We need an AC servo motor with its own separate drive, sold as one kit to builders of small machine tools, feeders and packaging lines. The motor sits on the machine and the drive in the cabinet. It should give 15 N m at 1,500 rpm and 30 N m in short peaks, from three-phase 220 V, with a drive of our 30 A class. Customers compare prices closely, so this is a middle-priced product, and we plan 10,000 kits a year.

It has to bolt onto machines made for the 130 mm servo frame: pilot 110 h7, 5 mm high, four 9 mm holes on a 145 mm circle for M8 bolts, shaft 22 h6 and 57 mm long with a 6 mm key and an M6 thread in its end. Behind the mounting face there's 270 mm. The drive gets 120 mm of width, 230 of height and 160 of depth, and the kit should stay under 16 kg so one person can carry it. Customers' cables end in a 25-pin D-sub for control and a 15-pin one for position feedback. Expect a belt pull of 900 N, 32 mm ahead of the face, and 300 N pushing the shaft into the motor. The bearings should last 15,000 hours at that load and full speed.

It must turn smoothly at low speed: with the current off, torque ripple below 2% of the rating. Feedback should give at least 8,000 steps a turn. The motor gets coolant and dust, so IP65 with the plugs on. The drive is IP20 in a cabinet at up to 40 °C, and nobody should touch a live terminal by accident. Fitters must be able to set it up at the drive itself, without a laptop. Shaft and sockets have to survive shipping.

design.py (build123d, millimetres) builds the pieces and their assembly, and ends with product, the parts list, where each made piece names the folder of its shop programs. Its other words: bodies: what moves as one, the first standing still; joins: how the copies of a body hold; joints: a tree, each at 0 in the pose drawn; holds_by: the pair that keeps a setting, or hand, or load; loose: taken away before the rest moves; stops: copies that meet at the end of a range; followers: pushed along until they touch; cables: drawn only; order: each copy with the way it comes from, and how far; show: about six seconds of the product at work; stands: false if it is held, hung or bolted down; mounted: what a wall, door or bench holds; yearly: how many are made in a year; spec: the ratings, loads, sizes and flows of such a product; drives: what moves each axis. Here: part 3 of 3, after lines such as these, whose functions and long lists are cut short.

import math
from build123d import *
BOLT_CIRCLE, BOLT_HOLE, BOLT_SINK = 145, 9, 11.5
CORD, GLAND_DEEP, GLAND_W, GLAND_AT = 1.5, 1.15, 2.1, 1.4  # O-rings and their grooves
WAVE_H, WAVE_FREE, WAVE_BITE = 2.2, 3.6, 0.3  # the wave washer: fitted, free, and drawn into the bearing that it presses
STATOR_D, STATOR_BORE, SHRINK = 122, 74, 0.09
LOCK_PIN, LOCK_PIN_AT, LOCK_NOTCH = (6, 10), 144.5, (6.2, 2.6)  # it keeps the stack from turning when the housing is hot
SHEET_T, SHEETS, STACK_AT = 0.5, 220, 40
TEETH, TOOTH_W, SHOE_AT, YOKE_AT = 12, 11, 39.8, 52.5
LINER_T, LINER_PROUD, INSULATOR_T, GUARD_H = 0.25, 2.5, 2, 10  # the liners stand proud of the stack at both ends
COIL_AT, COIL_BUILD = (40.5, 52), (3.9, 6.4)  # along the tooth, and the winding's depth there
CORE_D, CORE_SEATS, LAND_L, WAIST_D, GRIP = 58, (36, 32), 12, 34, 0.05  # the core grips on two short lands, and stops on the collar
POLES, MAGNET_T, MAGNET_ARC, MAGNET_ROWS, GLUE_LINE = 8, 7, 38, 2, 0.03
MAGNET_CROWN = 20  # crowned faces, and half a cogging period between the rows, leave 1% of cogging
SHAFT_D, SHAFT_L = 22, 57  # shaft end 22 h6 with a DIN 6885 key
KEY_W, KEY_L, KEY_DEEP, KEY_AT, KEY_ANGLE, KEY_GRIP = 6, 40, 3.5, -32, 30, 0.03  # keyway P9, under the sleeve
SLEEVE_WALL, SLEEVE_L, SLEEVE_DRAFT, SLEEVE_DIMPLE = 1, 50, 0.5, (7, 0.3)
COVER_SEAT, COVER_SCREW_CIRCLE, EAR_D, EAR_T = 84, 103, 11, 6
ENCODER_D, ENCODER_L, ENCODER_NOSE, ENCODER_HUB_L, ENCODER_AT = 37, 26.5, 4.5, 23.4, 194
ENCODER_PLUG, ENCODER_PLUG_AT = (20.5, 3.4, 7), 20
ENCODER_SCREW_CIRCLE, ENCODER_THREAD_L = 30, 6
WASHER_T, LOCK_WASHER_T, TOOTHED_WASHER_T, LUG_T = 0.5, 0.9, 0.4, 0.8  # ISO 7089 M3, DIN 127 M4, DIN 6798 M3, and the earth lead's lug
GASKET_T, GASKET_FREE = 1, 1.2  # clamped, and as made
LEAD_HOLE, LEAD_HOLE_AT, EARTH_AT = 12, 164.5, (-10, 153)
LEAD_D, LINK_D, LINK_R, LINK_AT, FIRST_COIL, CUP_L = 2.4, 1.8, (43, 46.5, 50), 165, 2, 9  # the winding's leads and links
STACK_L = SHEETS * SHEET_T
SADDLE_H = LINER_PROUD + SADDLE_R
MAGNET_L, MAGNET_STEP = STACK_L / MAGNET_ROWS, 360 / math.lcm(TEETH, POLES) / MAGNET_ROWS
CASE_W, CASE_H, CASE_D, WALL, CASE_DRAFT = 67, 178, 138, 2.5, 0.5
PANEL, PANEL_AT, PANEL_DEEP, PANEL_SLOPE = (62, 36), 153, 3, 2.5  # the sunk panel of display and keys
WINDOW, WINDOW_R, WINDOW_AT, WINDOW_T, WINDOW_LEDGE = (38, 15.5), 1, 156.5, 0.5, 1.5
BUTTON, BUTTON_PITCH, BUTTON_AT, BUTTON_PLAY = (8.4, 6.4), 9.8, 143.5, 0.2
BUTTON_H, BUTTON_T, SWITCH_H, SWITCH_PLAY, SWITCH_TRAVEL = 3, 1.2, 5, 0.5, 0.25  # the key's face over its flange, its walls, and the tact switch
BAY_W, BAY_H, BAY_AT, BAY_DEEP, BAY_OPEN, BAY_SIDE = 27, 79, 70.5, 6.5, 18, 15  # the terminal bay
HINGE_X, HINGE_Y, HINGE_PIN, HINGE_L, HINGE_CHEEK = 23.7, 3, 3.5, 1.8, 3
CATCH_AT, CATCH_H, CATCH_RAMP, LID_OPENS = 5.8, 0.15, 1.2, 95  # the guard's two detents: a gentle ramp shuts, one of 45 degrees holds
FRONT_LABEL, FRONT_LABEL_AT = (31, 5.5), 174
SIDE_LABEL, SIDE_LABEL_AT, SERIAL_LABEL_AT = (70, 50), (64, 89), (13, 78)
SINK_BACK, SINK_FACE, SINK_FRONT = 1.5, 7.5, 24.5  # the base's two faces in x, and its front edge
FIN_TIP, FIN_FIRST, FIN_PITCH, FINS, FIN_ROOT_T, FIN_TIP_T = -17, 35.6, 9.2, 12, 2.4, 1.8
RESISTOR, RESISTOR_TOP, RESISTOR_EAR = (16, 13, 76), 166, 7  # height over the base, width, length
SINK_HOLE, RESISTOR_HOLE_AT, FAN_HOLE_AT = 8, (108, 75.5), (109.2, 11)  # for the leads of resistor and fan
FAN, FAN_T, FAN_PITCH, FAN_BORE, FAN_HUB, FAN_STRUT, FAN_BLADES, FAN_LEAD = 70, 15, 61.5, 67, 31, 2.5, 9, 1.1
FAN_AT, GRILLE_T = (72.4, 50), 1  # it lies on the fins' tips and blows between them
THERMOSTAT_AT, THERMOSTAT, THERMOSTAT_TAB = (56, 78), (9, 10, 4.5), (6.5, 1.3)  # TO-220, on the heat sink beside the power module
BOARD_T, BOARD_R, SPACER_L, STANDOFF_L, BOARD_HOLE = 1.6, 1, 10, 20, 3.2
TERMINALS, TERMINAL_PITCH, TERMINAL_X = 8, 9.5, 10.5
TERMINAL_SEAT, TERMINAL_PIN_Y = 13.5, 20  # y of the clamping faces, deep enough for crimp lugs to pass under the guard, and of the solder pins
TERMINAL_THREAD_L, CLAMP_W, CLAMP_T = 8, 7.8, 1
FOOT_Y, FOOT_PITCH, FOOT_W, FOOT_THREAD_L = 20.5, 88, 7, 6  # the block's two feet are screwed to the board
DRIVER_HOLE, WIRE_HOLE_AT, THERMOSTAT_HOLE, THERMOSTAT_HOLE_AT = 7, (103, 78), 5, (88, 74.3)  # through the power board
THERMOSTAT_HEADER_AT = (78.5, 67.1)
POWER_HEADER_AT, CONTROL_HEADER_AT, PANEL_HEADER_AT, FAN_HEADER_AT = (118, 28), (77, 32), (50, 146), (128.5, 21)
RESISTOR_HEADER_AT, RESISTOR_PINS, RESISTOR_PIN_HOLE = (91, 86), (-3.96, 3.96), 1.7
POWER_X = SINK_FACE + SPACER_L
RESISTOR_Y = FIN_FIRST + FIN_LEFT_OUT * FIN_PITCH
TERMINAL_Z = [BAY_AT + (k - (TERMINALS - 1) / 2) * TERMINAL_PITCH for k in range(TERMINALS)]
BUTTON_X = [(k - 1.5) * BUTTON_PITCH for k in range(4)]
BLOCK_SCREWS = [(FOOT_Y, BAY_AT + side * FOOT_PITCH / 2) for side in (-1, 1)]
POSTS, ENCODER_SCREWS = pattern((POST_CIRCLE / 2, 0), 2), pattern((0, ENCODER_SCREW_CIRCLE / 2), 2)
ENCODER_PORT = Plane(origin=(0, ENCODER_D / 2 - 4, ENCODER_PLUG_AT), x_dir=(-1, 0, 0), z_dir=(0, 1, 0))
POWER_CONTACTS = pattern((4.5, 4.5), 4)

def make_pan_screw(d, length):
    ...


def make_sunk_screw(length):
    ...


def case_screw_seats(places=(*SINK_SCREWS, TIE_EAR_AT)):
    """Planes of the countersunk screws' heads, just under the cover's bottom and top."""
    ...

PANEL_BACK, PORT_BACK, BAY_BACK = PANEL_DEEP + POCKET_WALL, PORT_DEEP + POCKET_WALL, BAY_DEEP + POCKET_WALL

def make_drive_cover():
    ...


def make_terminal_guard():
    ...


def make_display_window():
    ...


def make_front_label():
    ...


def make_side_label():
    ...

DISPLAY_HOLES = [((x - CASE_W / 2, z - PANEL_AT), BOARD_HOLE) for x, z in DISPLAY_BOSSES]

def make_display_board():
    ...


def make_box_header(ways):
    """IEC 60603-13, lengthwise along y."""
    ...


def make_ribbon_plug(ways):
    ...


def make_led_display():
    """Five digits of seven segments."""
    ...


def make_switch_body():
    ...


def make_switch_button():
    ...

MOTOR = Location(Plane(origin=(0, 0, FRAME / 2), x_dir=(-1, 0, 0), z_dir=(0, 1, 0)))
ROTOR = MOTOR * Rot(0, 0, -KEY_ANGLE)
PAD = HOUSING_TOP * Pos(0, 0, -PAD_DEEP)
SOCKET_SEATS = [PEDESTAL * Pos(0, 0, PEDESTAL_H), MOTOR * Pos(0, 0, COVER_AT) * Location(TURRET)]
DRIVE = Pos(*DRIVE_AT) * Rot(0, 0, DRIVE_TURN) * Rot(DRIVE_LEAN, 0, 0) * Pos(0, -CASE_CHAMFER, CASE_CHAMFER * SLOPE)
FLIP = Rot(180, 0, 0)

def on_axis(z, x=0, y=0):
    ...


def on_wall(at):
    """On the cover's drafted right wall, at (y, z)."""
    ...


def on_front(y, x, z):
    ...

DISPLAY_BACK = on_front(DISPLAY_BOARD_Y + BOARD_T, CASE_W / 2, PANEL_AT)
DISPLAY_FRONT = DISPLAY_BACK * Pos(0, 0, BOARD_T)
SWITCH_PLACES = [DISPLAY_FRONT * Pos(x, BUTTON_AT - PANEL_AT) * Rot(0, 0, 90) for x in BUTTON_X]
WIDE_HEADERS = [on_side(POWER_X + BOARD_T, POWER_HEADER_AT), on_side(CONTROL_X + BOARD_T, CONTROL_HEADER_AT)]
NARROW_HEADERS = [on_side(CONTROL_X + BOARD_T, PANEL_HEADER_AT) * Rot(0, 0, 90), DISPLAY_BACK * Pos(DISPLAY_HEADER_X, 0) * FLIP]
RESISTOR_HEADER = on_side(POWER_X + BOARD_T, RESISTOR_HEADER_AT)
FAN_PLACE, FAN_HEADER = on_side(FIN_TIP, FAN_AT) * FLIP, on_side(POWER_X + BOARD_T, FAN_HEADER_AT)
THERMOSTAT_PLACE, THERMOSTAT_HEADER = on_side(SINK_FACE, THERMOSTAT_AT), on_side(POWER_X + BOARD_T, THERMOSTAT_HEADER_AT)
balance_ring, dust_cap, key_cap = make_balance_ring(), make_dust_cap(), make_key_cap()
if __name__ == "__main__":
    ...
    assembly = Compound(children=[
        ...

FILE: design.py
        *[place * make_ribbon_plug(20) for place in WIDE_HEADERS],  # Wide plug
        *[place * make_box_header(10) for place in NARROW_HEADERS],  # Narrow header
        *[place * make_ribbon_plug(10) for place in NARROW_HEADERS],  # Narrow plug
        DRIVE * make_drive_cover(),  # Drive cover-1
        *[DRIVE * Location(seat) * make_sunk_screw(10) for seat in case_screw_seats()],  # Drive cover screw
        DISPLAY_BACK * make_display_board(),  # Display board-1
        DISPLAY_FRONT * Pos(0, WINDOW_AT - PANEL_AT) * make_led_display(),  # LED display-1
        *[place * make_switch_body() for place in SWITCH_PLACES],  # Switch body
        *[place * make_switch_button() for place in SWITCH_PLACES],  # Switch button
        *[DISPLAY_BACK * Pos(*at) * FLIP * make_pan_screw(2.9, 8) for at, _ in DISPLAY_HOLES],  # Display screw
        *[on_front(PANEL_BACK, CASE_W / 2 + x, BUTTON_AT) * key_cap for x in BUTTON_X[::3]],  # Blue key
        *[on_front(PANEL_BACK, CASE_W / 2 + x, BUTTON_AT) * key_cap for x in BUTTON_X[1:3]],  # Grey key
        on_front(PANEL_DEEP + WINDOW_T, CASE_W / 2, WINDOW_AT) * make_display_window(),  # Display window-1
        DRIVE * Pos(0, 0, BAY_AT) * make_terminal_guard(),  # Terminal guard-1
        on_front(0, CASE_W / 2, FRONT_LABEL_AT) * make_front_label(),  # Front label-1
        on_wall(SIDE_LABEL_AT) * make_side_label(),  # Side label-1
        on_wall(SERIAL_LABEL_AT) * Rot(0, 0, 90) * make_front_label(),  # Serial label-1
    ])


# ---------------------------------------------------------------- the product
def point(place, x=0, y=0, z=0):
    return [round(v, 3) for v in (place * Pos(x, y, z)).position]


def way(place, x=0, y=0, z=0):
    return [round(v, 6) for v in ((place * Pos(x, y, z)).position - place.position).normalized()]


def copies(name, count, first=1):
    return [f"{name}-{k}" for k in range(first, first + count)]


def made(folder, material, finish, **more):
    return {"folder": folder, "material": material, "finish": finish, **more}


def bought(name, material, finish, grams, **more):
    return {"bought": name, "material": material, "finish": finish, "grams": grams, **more}


def thread(d, start, end, male=False):
    return {"male": male, "d": d, "pitch": {2.5: 0.45, 3: 0.5, 4: 0.7}[d], "from": start, "to": end}


def standoff(length, grams):
    return bought(f"male-female hexagon standoff M3 x {length} + 6, 5.5 across flats, brass", "brass", "brass", grams,
                  threads=[thread(3, [0, 0, -0.75], [0, 0, -6], True), thread(3, [0, 0, length], [0, 0, length - 6])])


def put(names, direction=None, travel=None, **more):
    step = {"put": [names] if isinstance(names, str) else names, **more}
    return {**step, "from": direction, "travel": travel} if direction else step


def cable(d, finish, *stations):
    """Each station is (place, point, heading), the last two in that place's own axes."""
    return {"d": d, "finish": finish, "through": [["frame", point(place, *at), way(place, *heading)] for place, at, heading in stations]}


def coil_end(r, angle, heading):
    """A station on the rear end of the coil that lies at this angle."""
    build = COIL_BUILD[0] + (COIL_BUILD[1] - COIL_BUILD[0]) * (r - COIL_AT[0]) / (COIL_AT[1] - COIL_AT[0])
    return MOTOR * Rot(0, 0, angle), (r, 0, STACK_AT + STACK_L + SADDLE_H + build), (0, 0, heading)


def coil_link(r, first, last):
    """The sleeved wire from one coil to another, laid round behind the coil ends."""
    start, end = first * 360 / TEETH + 2, last * 360 / TEETH - 2
    steps = last - first
    laid = [start + 9 + (end - start - 18) * k / steps for k in range(steps + 1)]
    return cable(LINK_D, "#efe6c8 plastic", coil_end(r, start, 1), *[(MOTOR * Rot(0, 0, a), (r, 0, LINK_AT), (0, 1, 0)) for a in laid], coil_end(r, end, -1))


def phase_lead(phase, finish, over, hole, contact):
    """From the first coil of a phase, over the coil ends and up through the housing to its solder cup."""
    return cable(LEAD_D, finish, coil_end(LINK_R[phase], (FIRST_COIL + phase) * 360 / TEETH - 2, 1), (MOTOR, *over),
                 (PAD, (hole[0], LEAD_HOLE_AT + hole[1], -2.5), (0, 0, 1)), (SOCKET_SEATS[0], (*contact, GASKET_T - CUP_L), (0, 0, 1)))


def resistor_lead(side):
    """Down the gap between the fins, through heat sink and power board, and over into the plug."""
    x, top = SINK_BACK - RESISTOR[0] / 2, POWER_X + BOARD_T + 16.2
    (y1, z1), (y2, z2), (y3, z3) = RESISTOR_HOLE_AT, WIRE_HOLE_AT, RESISTOR_HEADER_AT
    return cable(2, "white rubber", (DRIVE, (x, RESISTOR_Y + 1.5 * side, RESISTOR_TOP - RESISTOR[2]), (0, 0, -1)),
                 *[(DRIVE, (mouth, y1 + 1.2 * side, z1), (1, 0, 0)) for mouth in (SINK_BACK, SINK_FACE)],
                 (DRIVE, (POWER_X + 1, y2 + 1.2 * side, z2), (1, 0, 0)), (DRIVE, (top, y2 + 1.2 * side, z2 + 2 * side), (1, 0, 0)),
                 (DRIVE, (top + 8 + side, (y2 + y3) / 2, (z2 + z3) / 2 + 3 * side), (0, y3 - y2, z3 - z2 + 2 * side)), (RESISTOR_HEADER, (0, RESISTOR_PINS[1] * side, 16.2), (0, 0, -1)))


def fan_lead(side):
    """Down the gap between the fins, through heat sink and power board, and round the ribbon's header into the plug."""
    (y, z), apart, x = FAN_HOLE_AT, side * (FAN_LEAD / 2 + 0.1), SINK_BACK - 6
    return cable(FAN_LEAD, "red rubber" if side > 0 else "black rubber", (FAN_PLACE, (FAN / 2, -apart, FAN_LEAD), (1, 0, 0)), (DRIVE, (FIN_TIP + 4, y + 4 + apart, FAN_AT[1] - 10), (1, 0, -2)),
                 (DRIVE, (x, y + apart, z + 9), (0, 0, -1)), (DRIVE, (SINK_BACK + 2, y + apart, z), (1, 0, 0)), (DRIVE, (POWER_X + 2, y + apart, z), (1, 0, 0)),
                 (DRIVE, (POWER_X + 11 - apart, POWER_HEADER_AT[0], z - 3), (0, 1, 0)), (DRIVE, (POWER_X + 14, FAN_HEADER_AT[0] - apart, z + 4), (0, 0, 1)), (FAN_HEADER, (-apart, 0, 5.4), (0, 0, -1)))


def thermostat_lead(side):
    """Under the power board, up through it and over into the plug."""
    (y, z), apart, (y2, z2) = THERMOSTAT_HOLE_AT, side * (FAN_LEAD / 2 + 0.1), THERMOSTAT_HEADER_AT
    return cable(FAN_LEAD, "white rubber", (THERMOSTAT_PLACE, (THERMOSTAT_TAB[0] / 2 + THERMOSTAT[0], -2 * apart, THERMOSTAT[2] / 2), (1, 0, 0)),
                 (DRIVE, (SINK_FACE + 3, y - 7, z - apart), (0, 1, 0)), (DRIVE, (POWER_X, y, z - apart), (1, 0, 0)), (DRIVE, (POWER_X + 8, y, z - apart), (1, 0, 0)),
                 (DRIVE, (POWER_X + 14 - apart, (y + y2) / 2, (z + z2) / 2 - apart), (0, y2 - y, z2 - z)), (THERMOSTAT_HEADER, (apart, 0, 5.4), (0, 0, -1)))


def encoder_lead():
    """Once round the encoder, so that the cover comes off far enough to pull the plug."""
    loop = [((14, 32, 218), (1, -0.2, 0.2)), ((33, 0, 224), (0, -1, 0)), ((0, -33, 222), (-1, 0, 0)), ((-33, 0, 212), (0, 1, -0.1)), ((-16, 29, 208), (1, 0.6, 0))]
    return cable(4, "grey rubber", (on_axis(ENCODER_AT) * Location(ENCODER_PORT), (0, 0, 1 + ENCODER_PLUG[2]), (0, 0, 1)), *[(MOTOR, *station) for station in loop],
                 (SOCKET_SEATS[1], (0, 0, GASKET_T - CUP_L), (0, 0, 1)))


RIBBON_AT, RIBBON_SIDE = 10.5, 3.1  # where a ribbon leaves its plug
AHEAD, BEHIND, ABOVE = way(MOTOR, z=-1), way(MOTOR, z=1), way(MOTOR, y=1)
LEFT, RIGHT, FRONT, REAR, TOP, BOTTOM = way(DRIVE, x=-1), way(DRIVE, x=1), way(DRIVE, y=-1), way(DRIVE, y=1), way(DRIVE, z=1), way(DRIVE, z=-1)
LAMINATIONS, COILS, LINERS = copies("Stator lamination", SHEETS), copies("Stator coil", TEETH), copies("Slot liner", TEETH)
MAGNETS, PORT_NAMES = copies("Rotor magnet", POLES * MAGNET_ROWS), ("Serial port", "Control port", "Encoder port")
BANDS = copies("Magnet band", MAGNET_ROWS)
ENCODER = "incremental encoder 37 mm, 2500 lines with U V W tracks, 5 V, hollow shaft 10"
KEYS = dict(zip(("mode", "up", "down", "set"), ("Blue key-1", "Grey key-1", "Grey key-2", "Blue key-2")))
FAN_UNIT = f"axial fan {FAN} x {FAN} x {FAN_T}, 24 V 2.4 W, 45 m3/h"
SWITCH = "tactile switch 6 x 6 x 5, surface mount, 1.6 N"
PORT_PARTS = ("mini-DIN socket, 6 pins, right-angle", "D-sub socket, 25 pins, right-angle, with jack screws", "D-sub socket, 15 pins, right-angle, with jack screws")

product = {
    "name": "AC servo motor 130ST-M15015 with 30 A drive",
    "yearly": 10000,
    "pieces": {
        "Front flange": made("front_flange", "aluminium A380", "aluminium", inside="black paint"),  # painted black all over, and bright only where it is turned
        "Housing": made("housing", "aluminium 6063-T6", "black paint"),
        "Rear shield": made("rear_shield", "aluminium A380", "black paint"),
        "Encoder cover": made("encoder_cover", "aluminium A380", "black paint"),
        "Pedestal": made("pedestal", "aluminium 6063-T6", "black paint"),
        "Pedestal gasket": made("pedestal_gasket", "rubber NBR", "black rubber"),
        "Dust cap": made("dust_cap", "rubber NBR", "black rubber"),
        "Encoder tether": made("encoder_tether", "stainless spring steel 301", "bright steel"),
        "Stator lamination": made("stator_lamination", "electrical steel M400-50A", "grey steel"),
        "End insulator": made("end_insulator", "PA6-GF30 V0", "#d8c98a plastic"),
        "Shaft": made("shaft", "steel C45", "bright steel"),
        "Rotor core": made("rotor_core", "steel C45", "bright steel"),
        "Balance ring": made("balance_ring", "aluminium 6061-T6", "aluminium"),
        "Shaft sleeve": made("shaft_sleeve", "LDPE", "#ecebee plastic", flexible=True),  # its thin wall gives where the ribs grip
        "Motor label": made("motor_label", "PET", "white plastic"),
        "Heat sink": made("heat_sink", "aluminium 6063-T6", "aluminium"),
        "Mounting plate": made("mounting_plate", "galvanised steel DX51D", "zinc steel"),
        "Drive cover": made("drive_cover", "PC-ABS V0", "#3a3a42 plastic"),
        "Terminal guard": made("terminal_guard", "PC V0", "#6b5a48 clear plastic"),
        "Display window": made("display_window", "PC", "#b01e2a plastic"),
        "Blue key": made("key_cap", "ABS", "#3d9bd6 plastic"),
        "Grey key": made("key_cap", "ABS", "#a9a9ad plastic"),
        "Front label": made("front_label", "PET", "white plastic"),
        "Serial label": made("front_label", "PET", "white plastic"),
        "Side label": made("side_label", "PET", "white plastic"),
        "Power board": made("power_board", "FR4", "green plastic"),
        "Control board": made("control_board", "FR4", "green plastic"),
        "Display board": made("display_board", "FR4", "green plastic"),
        "Stator coil": bought("enamelled copper wire, class F, 2 x 0.9, 28 turns", "copper", "copper", 87),
        "Slot liner": bought(f"aramid slot paper {LINER_T}, creased, {STACK_L + 2 * LINER_PROUD:g} long", "aramid paper", "#efe6c8 plastic", 1.2, flexible=True),
        "Rotor magnet": bought(f"crowned arc magnet NdFeB N38SH, {MAGNET_T} thick, R{MAGNET_CROWN} over R{CORE_D / 2:g} x {MAGNET_ARC} deg x {MAGNET_L:g}", "neodymium", "nickel", 57),

        "Magnet band": bought("glass-fibre banding tape with epoxy, 0.25", "glass fibre", "#d9d4b8 plastic", 5.5),
        "Front bearing outer": {"bought": "BEARING 6205"},
        "Front bearing inner": {"bought": "BEARING 6205"},
        "Rear bearing outer": {"bought": "BEARING 6204"},
        "Rear bearing inner": {"bought": "BEARING 6204"},
        "Lip seal": bought("rotary shaft seal 25 x 40 x 7, type A, nbr", "rubber", "black rubber", 11.8),
        "Shield O-ring": {"bought": f"ORING {STATOR_D - 2 * CORD:g}x{CORD}"},
        "Cover O-ring": {"bought": f"ORING {COVER_SEAT - 2 * CORD:g}x{CORD}"},
        "Wave washer": bought(f"wave spring washer for bearing 6204, 46.6 x 39.2 x 0.6, free height {WAVE_FREE}, 90 N at {WAVE_H}", "spring steel", "bright steel", 2.3, flexible=True),
        "Bore circlip": bought("bore circlip DIN 472 52 x 2, groove 55 x 2.15", "spring steel", "blackened spring steel", 8.8, flexible=True),
        "Shaft circlip": bought("shaft circlip DIN 471 25 x 1.2, groove 23.9 x 1.3", "spring steel", "blackened spring steel", 1.8, flexible=True),
        "Parallel key": bought("parallel key DIN6885 A 6 x 6 x 40, steel C45", "steel C45", "bright steel", 10.9),
        "Encoder body": bought(ENCODER, "aluminium", "aluminium", 40, threads=[thread(2.5, [x, y, ENCODER_NOSE], [x, y, ENCODER_NOSE + ENCODER_THREAD_L]) for x, y in ENCODER_SCREWS]),
        "Encoder hub": bought(ENCODER, "stainless steel", "bright steel", 10),
        "Encoder plug": bought("keyed crimp plug, 15 pins, 1.25 pitch", "pa6", "white plastic", 0.5),
        "Stator pin": bought(f"grooved pin DIN 1473 {LOCK_PIN[0]} x {LOCK_PIN[1]}, steel", "steel", "bright steel", 2.2),
        "Power socket": bought("circular flange socket, shell 28, 4 pins, 500 V 25 A", "zinc", "black paint", 45),
        "Encoder socket": bought("circular flange socket, shell 28, 15 pins, 5 A", "zinc", "black paint", 45),
        "Earth lug": bought("ring lug M4 for 1.5 mm2, tinned copper", "copper", "tin", 0.5),
        "Motor lead bush": bought(f"push-in cable grommet for a {LEAD_HOLE} hole, silicone", "silicone", "black rubber", 0.3),
        "Sink lead bush": bought(f"push-in cable grommet for an {SINK_HOLE} hole, silicone", "silicone", "black rubber", 0.2),
        "Lock washer": bought("spring lock washer M4, DIN 127 B, 4.1 x 7.6 x 0.9", "zinc steel", "zinc steel", 0.19),
        "Tether washer": {"bought": "ISO7089 M3"},
        "Earthing washer": bought("serrated lock washer M3, DIN 6798 A, 3.2 x 6 x 0.4", "spring steel", "zinc steel", 0.06),  # its teeth cut the socket's paint
        # The screws of motor and fan that have no lock washer are set with medium threadlocker, which also seals the pedestal's.
        "Shield screw": {"bought": "ISO4762 M5x20", "finish": "zinc steel"},
        "Encoder cover screw": {"bought": "ISO4762 M4x12"},
        "Encoder bolt": {"bought": "ISO4762 M4x16"},
        "Encoder screw": {"bought": "ISO7045 M2.5x5"},
        "Tether screw": {"bought": "ISO7045 M3x8"},
        "Earth lug screw": {"bought": "ISO7045 M4x6"},
        "Pedestal screw": {"bought": "ISO7045 M3x35", "finish": "zinc steel"},
        "Socket screw": {"bought": "ISO7045 M3x10", "finish": "zinc steel"},
        "Plate screw": {"bought": "ISO7045 M3x8"},
        "Earth screw": {"bought": "ISO7045 M4x6", "finish": "zinc steel"},
        "Resistor screw": {"bought": "ISO7045 M3x6"},
        "Fan screw": {"bought": "ISO4762 M3x40"},
        "Thermostat screw": {"bought": "ISO7045 M3x6"},
        "Block screw": {"bought": "ISO7045 M3x6"},
        "Power part screw": {"bought": "ISO7045 M3x10"},
        "Terminal screw": {"bought": "ISO7045 M4x8", "finish": "zinc steel"},
        "Terminal clamp": bought(f"square wire clamp washer M4, {CLAMP_W} x {CLAMP_T}, ribbed, captive", "steel", "zinc steel", 0.36),
        "Board screw": {"bought": "ISO7045 M3x6"},
        "Drive cover screw": {"bought": "ISO10642 M3x10", "finish": "blackened steel"},
        "Display screw": {"bought": "TAPPING 2.9x8"},
        "Spacer": standoff(SPACER_L, 2.2),
        "Standoff": standoff(STANDOFF_L, 4.5),
        "Braking resistor": bought("wirewound braking resistor 50 ohm 40 W, ceramic case, with leads", "ceramic", "#e4e4dc plastic", 38),
        "Fan frame": bought(FAN_UNIT, "pbt, glass-filled", "black plastic", 27),
        "Fan rotor": bought(FAN_UNIT, "pbt, glass-filled, on a steel ring magnet", "dark grey plastic", 19),
        "Fan grille": bought(f"finger guard for a {FAN} fan, stamped steel", "steel", "zinc steel", 17),
        "Thermostat": bought("bimetal thermostat KSD-01F, opens at 90 C, gold contacts, insulated TO-220 case, with leads", "epoxy", "black plastic", 2),
        "Power module": bought("intelligent power module STGIPS30C60, 600 V 30 A, SDIP-25L", "epoxy", "black plastic", 14),
        "Bridge rectifier": bought("bridge rectifier GBJ2510, 1000 V 25 A", "epoxy", "black plastic", 7),
        "Bus capacitor": bought("electrolytic capacitor 680 uF 400 V, 105 C, snap-in, 35 x 40", "aluminium", "black plastic", 52),
        "Terminal block": bought("barrier terminal block, 8 poles, 9.5 pitch, right-angle, with screw feet, 600 V 30 A", "pa6", "black plastic", 36,
                                 threads=[*[thread(4, [TERMINAL_X, TERMINAL_SEAT, z - BAY_AT], [TERMINAL_X, TERMINAL_SEAT + TERMINAL_THREAD_L, z - BAY_AT]) for z in TERMINAL_Z],
                                          *[thread(3, [POWER_X, y, z - BAY_AT], [POWER_X - FOOT_THREAD_L, y, z - BAY_AT]) for y, z in BLOCK_SCREWS]]),
        **{f"{name} shell": bought(part, "steel", "nickel", grams) for name, part, grams in zip(PORT_NAMES, PORT_PARTS, (2, 8, 6))},
        **{f"{name} insert": bought(part, "pbt", "black plastic", grams) for name, part, grams in zip(PORT_NAMES, PORT_PARTS, (3, 10, 7))},
        "Wide header": bought("box header 2 x 10, 2.54 pitch, 250 V 1 A", "pbt", "black plastic", 2.5),
        "Wide plug": bought("keyed ribbon plug 2 x 10, 2.54 pitch, 250 V 1 A", "pbt", "grey plastic", 2.5),
        "Narrow header": bought("box header 2 x 5, 2.54 pitch, 250 V 1 A", "pbt", "black plastic", 1.4),
        "Narrow plug": bought("keyed ribbon plug 2 x 5, 2.54 pitch, 250 V 1 A", "pbt", "grey plastic", 1.4),
        "Resistor header": bought("wire-to-board header, 2 pins, 7.92 pitch, 600 V 10 A", "pa6", "white plastic", 0.8),
        "Resistor plug": bought("keyed crimp plug, 2 pins, 7.92 pitch, 600 V 10 A", "pa6", "white plastic", 1),
        **{f"{name} header": bought("wire-to-board header, 2 pins, 1.25 pitch, 1 A", "pa6", "white plastic", 0.06) for name in ("Fan", "Thermostat")},
        **{f"{name} plug": bought("keyed crimp plug, 2 pins, 1.25 pitch, 1 A", "pa6", "white plastic", 0.05) for name in ("Fan", "Thermostat")},
        "LED display": bought("LED display, 5 digits of 9 mm, red, common cathode", "epoxy", "#501014 plastic", 4),
        "Switch body": bought(SWITCH, "pa6", "black plastic", 0.25),
        "Switch button": bought(SWITCH, "pom", "grey plastic", 0.034),
    },
    "bodies": {
        "frame": ["Housing-1"],
        "rotor": ["Shaft-1", "Rotor core-1", *copies("Balance ring", 2), *MAGNETS, *BANDS, "Parallel key-1", "Shaft circlip-1",
                  "Front bearing inner-1", "Rear bearing inner-1", "Encoder hub-1", "Lock washer-1", "Encoder bolt-1"],
        "sleeve": ["Shaft sleeve-1"],
        "guard": ["Terminal guard-1"],
        "impeller": ["Fan rotor-1"],
        **{f"{name} key": [cap] for name, cap in KEYS.items()},
        **{f"{name} button": [f"Switch button-{k}"] for k, name in enumerate(KEYS, 1)},
    },
    "joins": [
        *[[a, b, "glue"] for a, b in zip(LAMINATIONS, LAMINATIONS[1:])],  # the sheets' bonding varnish
        *[[sheet, "Housing-1", "press"] for sheet in (LAMINATIONS[0], LAMINATIONS[-1])],
        ["Stator pin-1", "Housing-1", "press"],
        *[[coil, other, "glue"] for coil, liner in zip(COILS, LINERS) for other in (liner, "End insulator-1", "End insulator-2")],  # impregnating varnish
        *[[piece, "Shaft-1", "press"] for piece in ("Rotor core-1", "Front bearing inner-1", "Rear bearing inner-1", "Parallel key-1")],
        *[[magnet, other, "glue"] for k, magnet in enumerate(MAGNETS) for other in ("Rotor core-1", BANDS[k // POLES])],
        *[[ring, "Rotor core-1", how] for ring in copies("Balance ring", 2) for how in ("press", "glue")],
        ["Lip seal-1", "Front flange-1", "press"],
        ["Motor lead bush-1", "Housing-1", "press"],
        *[[bush, "Heat sink-1", "press"] for bush in copies("Sink lead bush", 2)],
        ["Motor label-1", "Housing-1", "glue"],
        *[[part, "Power board-1", "solder"] for part in ("Power module-1", *copies("Bridge rectifier", 2), "Terminal block-1", *copies("Bus capacitor", 2), "Resistor header-1", "Fan header-1", "Thermostat header-1", "Wide header-1")],
        *[[can, "Power board-1", "glue"] for can in copies("Bus capacitor", 2)],
        *[[part, "Control board-1", "solder"] for part in (*[f"{name} insert-1" for name in PORT_NAMES], "Wide header-2", "Narrow header-1")],
        *[[part, "Display board-1", "solder"] for part in ("LED display-1", *copies("Switch body", 4), "Narrow header-2")],
        # Plugs are held by their contacts' springs and by friction locks, and come out by hand
        *[[f"{kind} plug-{k}", f"{kind} header-{k}", "press"] for kind, k in (("Wide", 1), ("Wide", 2), ("Narrow", 1), ("Narrow", 2), ("Resistor", 1), ("Fan", 1), ("Thermostat", 1))],
        ["Encoder plug-1", "Encoder body-1", "press"],
        *[[film, "Drive cover-1", "glue"] for film in ("Display window-1", "Front label-1", "Side label-1", "Serial label-1")],
    ],
    "joints": [
        {"name": "shaft", "type": "hinge", "on": "frame", "moves": "rotor", "at": point(MOTOR), "axis": AHEAD},
        {"name": "sleeve", "type": "slide", "on": "rotor", "moves": "sleeve", "at": point(MOTOR, z=-SHAFT_L), "axis": AHEAD, "range": [0, SLEEVE_L + 10], "loose": True},
        {"name": "fan", "type": "hinge", "on": "frame", "moves": "impeller", "at": point(FAN_PLACE), "axis": LEFT},
        {"name": "guard", "type": "hinge", "on": "frame", "moves": "guard", "at": point(DRIVE, HINGE_X, HINGE_Y, BAY_AT), "axis": TOP, "range": [0, LID_OPENS], "holds_by": ["Terminal guard-1", "Drive cover-1"]},
        *[{"name": f"{name} {part}", "type": "slide", "on": "frame", "moves": f"{name} {part}", "at": point(DRIVE, CASE_W / 2 + x, PANEL_BACK, BUTTON_AT), "axis": REAR, "range": [0, travel]}
          for name, x in zip(KEYS, BUTTON_X) for part, travel in (("key", SWITCH_PLAY + SWITCH_TRAVEL), ("button", SWITCH_TRAVEL))],
    ],
    "followers": [{"joint": f"{name} button", "between": [f"Switch button-{k}", cap], "toward": -1} for k, (name, cap) in enumerate(KEYS.items(), 1)],
    "stops": [{"joint": "guard", "at": 0, "between": ["Terminal guard-1", "Terminal block-1"]},
              {"joint": "guard", "at": LID_OPENS, "between": ["Terminal guard-1", "Drive cover-1"]}],
    "drives": [{"joint": "shaft", "by": ["Stator coil-1", "Rotor magnet-1"], "rated": 15, "peak": 30, "speed": 9000, "brake": False}],
    # Supply: 220 V, three phases, 12 A, at terminals L1 L2 L3, each with a soldered slow fuse of 16 A; one phase gives half the power.
    # Earth: the heat sink's two M4 screws take the mains' wire and the motor's, which the power socket's fourth pin leads to a bare pad on the housing.
    #   The pedestal stands on that pad, and the socket's shell reaches it through serrated washers and four screws.
    #   The ports' shells reach the heat sink through the control board and a standoff.
    # Bus, 310 V 9 A: two bridge rectifiers, varistor, inrush PTC and relay, 1360 uF, bleeder. From it a fused, insulated 24 V 0.42 A, and from that
    #   5 V 1 A for control and display and, behind a resettable fuse, for encoder and serial port, 3.3 V 0.3 A for the processor,
    #   and, on the bus minus, 15 V 0.08 A for gates, relay and the step-down converter of the current sensors' 5 V.
    # Motor, 9.5 A rated and 19 A peak: the 30 A power module, terminals U V W, the user's cable, the power socket, three leads of 1.5 mm2.
    # Encoder, 5 V 0.15 A: its 14-wire lead, the encoder socket, the user's cable, the 15-pin port, two line receivers.
    # Braking resistor, 50 ohm 7.6 A in pulses: its chopper transistor, a slow fuse of 1.6 A, its plug and two leads.
    #   A larger one of 25 ohm or more, at terminals P and B, has a chopper of its own; a parameter picks one of the two.
    # Fan, 24 V 0.1 A: its two leads and its plug on the power board.
    # Thermostat, 5 V 1 mA: its two leads and its plug. The module's shutdown pin is fed through it from the relay's signal,
    #   so all six gates are blocked if the heat sink passes 90 C, a plug or the wide ribbon comes off, or the control side loses its supply.
    # Keys and display: the narrow ribbon. Gate signals, choppers, relay, currents, bus voltage, fault and 5 V: the wide ribbon.
    # There is no brake. The machine's stop button drops the enable input of the 25-pin port, which blocks the gates, and its mains contactor.
    "cables": [
        # The four leads of the power socket are 40 longer, to solder them, and lie coiled in the pedestal; their solder cups are sleeved
        phase_lead(0, "red rubber", ((16, 42, 165.5), (-1, 1, 0)), (-3, 1.5), POWER_CONTACTS[1]),
        phase_lead(1, "yellow rubber", ((1, 54, 165), (0, 1, 0)), (0, -1.5), POWER_CONTACTS[2]),
        phase_lead(2, "blue rubber", ((-15, 47, 167), (3, 1, 0)), (3, 1.5), POWER_CONTACTS[0]),
        cable(LEAD_D, "green rubber", (SOCKET_SEATS[0], (*POWER_CONTACTS[3], GASKET_T - CUP_L), (0, 0, -1)), (PAD, (EARTH_AT[0] + 10, EARTH_AT[1], LUG_T), (0, 0, -1))),
        *[coil_link(r, FIRST_COIL + phase + k, FIRST_COIL + phase + k + 3) for phase, r in enumerate(LINK_R) for k in range(0, TEETH - 3, 3)],
        *[coil_link(LINK_R[0], FIRST_COIL - k, FIRST_COIL - k + 1) for k in (3, 2)],  # the star point
        encoder_lead(),
        *[lead(side) for lead in (resistor_lead, fan_lead, thermostat_lead) for side in (-1, 1)],
        cable(1, "grey rubber", (WIDE_HEADERS[0], (-RIBBON_SIDE, 0, RIBBON_AT), (-1, 0, 0)), (WIDE_HEADERS[1], (RIBBON_SIDE, 0, RIBBON_AT), (-1, 0, 0))),
        # The narrow ribbon is 210 long, so the cover comes right off with it plugged in; its slack hangs over the control board.
        cable(1, "grey rubber", (NARROW_HEADERS[1], (RIBBON_SIDE, 0, RIBBON_AT), (1, 0, 0)), (DRIVE, (60, 31, 150), (0, 2, -1)), (DRIVE, (61, 44, 120), (0, 0, -1)), (DRIVE, (61, 48, 60), (0, 0, -1)),
              (DRIVE, (56, 49, 55), (-1, 0, 0)), (DRIVE, (51, 50, 60), (0, 0, 1)), (NARROW_HEADERS[0], (-RIBBON_SIDE, 0, RIBBON_AT), (1, 0, 0))),
    ],
    "order": [
        {"group": "stator", "steps": [
            put(LAMINATIONS[0]),
            *[put(sheet, BEHIND, 5) for sheet in LAMINATIONS[1:]],
            put(LINERS, BEHIND, STACK_L + 10),
            put("End insulator-1", AHEAD, 10),
            put("End insulator-2", BEHIND, 10),
            put(COILS, in_place="wound")]},
        {"group": "rotor", "steps": [
            put("Shaft-1"),
            put("Rotor core-1", BEHIND, 180),
            put("Balance ring-1", AHEAD, 100),
            put(MAGNETS[:POLES], BEHIND, 170),  # a jig sets each magnet down on its glue from the side
            put(MAGNETS[POLES:], BEHIND, 120),
            put("Balance ring-2", BEHIND, 60),
            *[put(band, in_place="wound") for band in BANDS],
            put(["Rear bearing inner-1", "Rear bearing outer-1"], BEHIND, 40)]},
        {"group": "front end", "steps": [
            put("Front flange-1"),
            put(["Front bearing inner-1", "Front bearing outer-1"], BEHIND, 25),
            put("Bore circlip-1", BEHIND, 10),
            put("Shield O-ring-1", BEHIND, 15),
            put("@rotor", BEHIND, 90),
            put("Shaft circlip-1", AHEAD, 70),
            put("Lip seal-1", AHEAD, 65)]},
        {"group": "rear end", "steps": [
            put("Rear shield-1"),
            put("Shield O-ring-2", AHEAD, 15),
            put("Cover O-ring-1", BEHIND, 10),
            put("Wave washer-1", AHEAD, 20)]},
        {"group": "encoder", "steps": [
            put(["Encoder body-1", "Encoder hub-1"]),
            put("Encoder tether-1", AHEAD, 10),
            put(copies("Encoder screw", 2), AHEAD, 15)]},
        put("Housing-1"),
        put("@stator", BEHIND, 155),
        put("Stator pin-1", ABOVE, 10),
        put("@front end", AHEAD, 200),
        put(copies("Shield screw", 4), AHEAD, 30),
        put("@rear end", BEHIND, 40),
        put(copies("Shield screw", 4, 5), BEHIND, 30),
        put("@encoder", BEHIND, 20),
        put("Lock washer-1", BEHIND, 10),
        put("Encoder bolt-1", BEHIND, 30),
        put(copies("Tether washer", 2), BEHIND, 30),
        put(copies("Tether screw", 2), BEHIND, 35),
        put("Encoder plug-1", ABOVE, 10),
        put("Encoder cover-1", BEHIND, 40),
        put(copies("Encoder cover screw", 4), BEHIND, 60),
        put(["Earth lug-1", "Motor lead bush-1"], ABOVE, 10),
        put("Lock washer-2", ABOVE, 10),
        put("Earth lug screw-1", ABOVE, 10),
        put("Pedestal gasket-1", ABOVE, 10),
        put("Pedestal-1", ABOVE, 10),
        put(["Power socket-1", "Encoder socket-1"], ABOVE, 15),
        put(copies("Dust cap", 2), in_place="opened"),  # each gasket goes on before its socket, and the cap is then folded over
        put(copies("Earthing washer", 4), ABOVE, 25),
        put(copies("Pedestal screw", 4) + copies("Socket screw", 4), ABOVE, 55),
        put("Parallel key-1", way(ROTOR, y=1), 10),
        put("Shaft sleeve-1", AHEAD, SLEEVE_L + 5),
        put("Motor label-1", ABOVE, 5),
        {"group": "power board", "steps": [
            put("Power board-1"),
            put(["Power module-1", *copies("Bridge rectifier", 2), "Terminal block-1"], LEFT, 10),
            put(copies("Block screw", 2), RIGHT, 10),
            put(copies("Terminal clamp", TERMINALS), FRONT, 15),  # clamp and lock washer come captive on each screw
            put(copies("Lock washer", TERMINALS, 5), FRONT, 15),
            put(copies("Terminal screw", TERMINALS), FRONT, 25),
            put([*copies("Bus capacitor", 2), "Resistor header-1", "Fan header-1", "Thermostat header-1", "Wide header-1"], RIGHT, 10)]},
        {"group": "control board", "steps": [
            put("Control board-1"),
            *[put([f"{name} insert-1", f"{name} shell-1"], RIGHT, 15) for name in PORT_NAMES],
            put(["Wide header-2", "Narrow header-1"], RIGHT, 10)]},
        {"group": "display board", "steps": [
            put("Display board-1"),
            put("LED display-1", FRONT, 10),
            *[put([f"Switch body-{k}", f"Switch button-{k}"], FRONT, 10) for k in range(1, 5)],
            put("Narrow header-2", REAR, 10)]},
        {"group": "cover", "steps": [
            put("Drive cover-1"),
            put(copies("Blue key", 2) + copies("Grey key", 2), REAR, CASE_D),
            put("@display board", REAR, CASE_D),
            put(copies("Display screw", 4), REAR, CASE_D),
            put("Narrow plug-2", REAR, CASE_D),
            put(["Display window-1", "Front label-1"], FRONT, 10),
            put(["Side label-1", "Serial label-1"], RIGHT, 5)]},
        {"group": "drive", "steps": [
            put("Heat sink-1"),
            put("Braking resistor-1", LEFT, 25),
            put(copies("Resistor screw", 2), LEFT, 30),
            put(["Fan frame-1", "Fan rotor-1"], LEFT, 20),
            put("Fan grille-1", LEFT, 10),
            put(copies("Fan screw", 4), LEFT, 45),
            put("Thermostat-1", RIGHT, 10),
            put("Thermostat screw-1", RIGHT, 15),
            put("Mounting plate-1", REAR, 10),
            put(copies("Plate screw", 3), REAR, 15),
            put(copies("Lock washer", 2, 3), FRONT, 10),
            put(copies("Earth screw", 2), FRONT, 15),
            put(copies("Spacer", 6) + copies("Sink lead bush", 2), RIGHT, 70),
            put("@power board", RIGHT, 70),  # module, rectifiers and thermostat lie on thermal grease
            put(copies("Power part screw", 4) + copies("Standoff", 4) + copies("Board screw", 2), RIGHT, 70),
            put(["Resistor plug-1", "Fan plug-1", "Thermostat plug-1", "Wide plug-1"], RIGHT, 50),  # the resistor's contacts are clipped into their plug once the leads are through
            put("@control board", RIGHT, 40),
            put(copies("Board screw", 4, 3) + ["Wide plug-2", "Narrow plug-1"], RIGHT, 40),
            put("@cover", FRONT, CASE_D + 5),
            put(copies("Drive cover screw", 3), BOTTOM, 20),
            put(copies("Drive cover screw", 3, 4), TOP, 20),
            put("Terminal guard-1", FRONT, 15)]},
        put("@drive", RIGHT, 60),
    ],
    "show": [
        {"move": {"sleeve": SLEEVE_L + 10}, "seconds": 1},
        {"move": {"set key": SWITCH_PLAY + SWITCH_TRAVEL}, "seconds": 0.2},
        {"move": {"set key": 0}, "seconds": 0.2},
        {"move": {"shaft": 90}, "seconds": 0.6},
        {"move": {"shaft": -90}, "seconds": 0.8},
        {"move": {"shaft": 1080, "fan": 1800}, "seconds": 2.5, "steady": True},
        {"move": {"guard": 90}, "seconds": 0.8},
        {"move": {"guard": 0}, "seconds": 0.6},
    ],
    "stands": False,  # in use the motor is bolted on by its flange, and the drive by its plate
    "mounted": ["Front flange-1", "Mounting plate-1"],
    "spec": {
        "grams": 14400,
        "volts": 220, "watts": 2300, "ip": 20,  # the drive's number; the motor is sealed to IP65
        "mates": [["Front flange-1", f"PCD {BOLT_CIRCLE}"]],
        "loads": [{"on": "Shaft-1", "newtons": 900, "way": way(MOTOR, y=-1), "at": point(MOTOR, z=KEY_AT)},
                  {"on": "Shaft-1", "newtons": 300, "way": BEHIND, "at": point(MOTOR, z=-SHAFT_L)},
                  {"joint": "shaft", "newton_metres": 30}],
    },
}
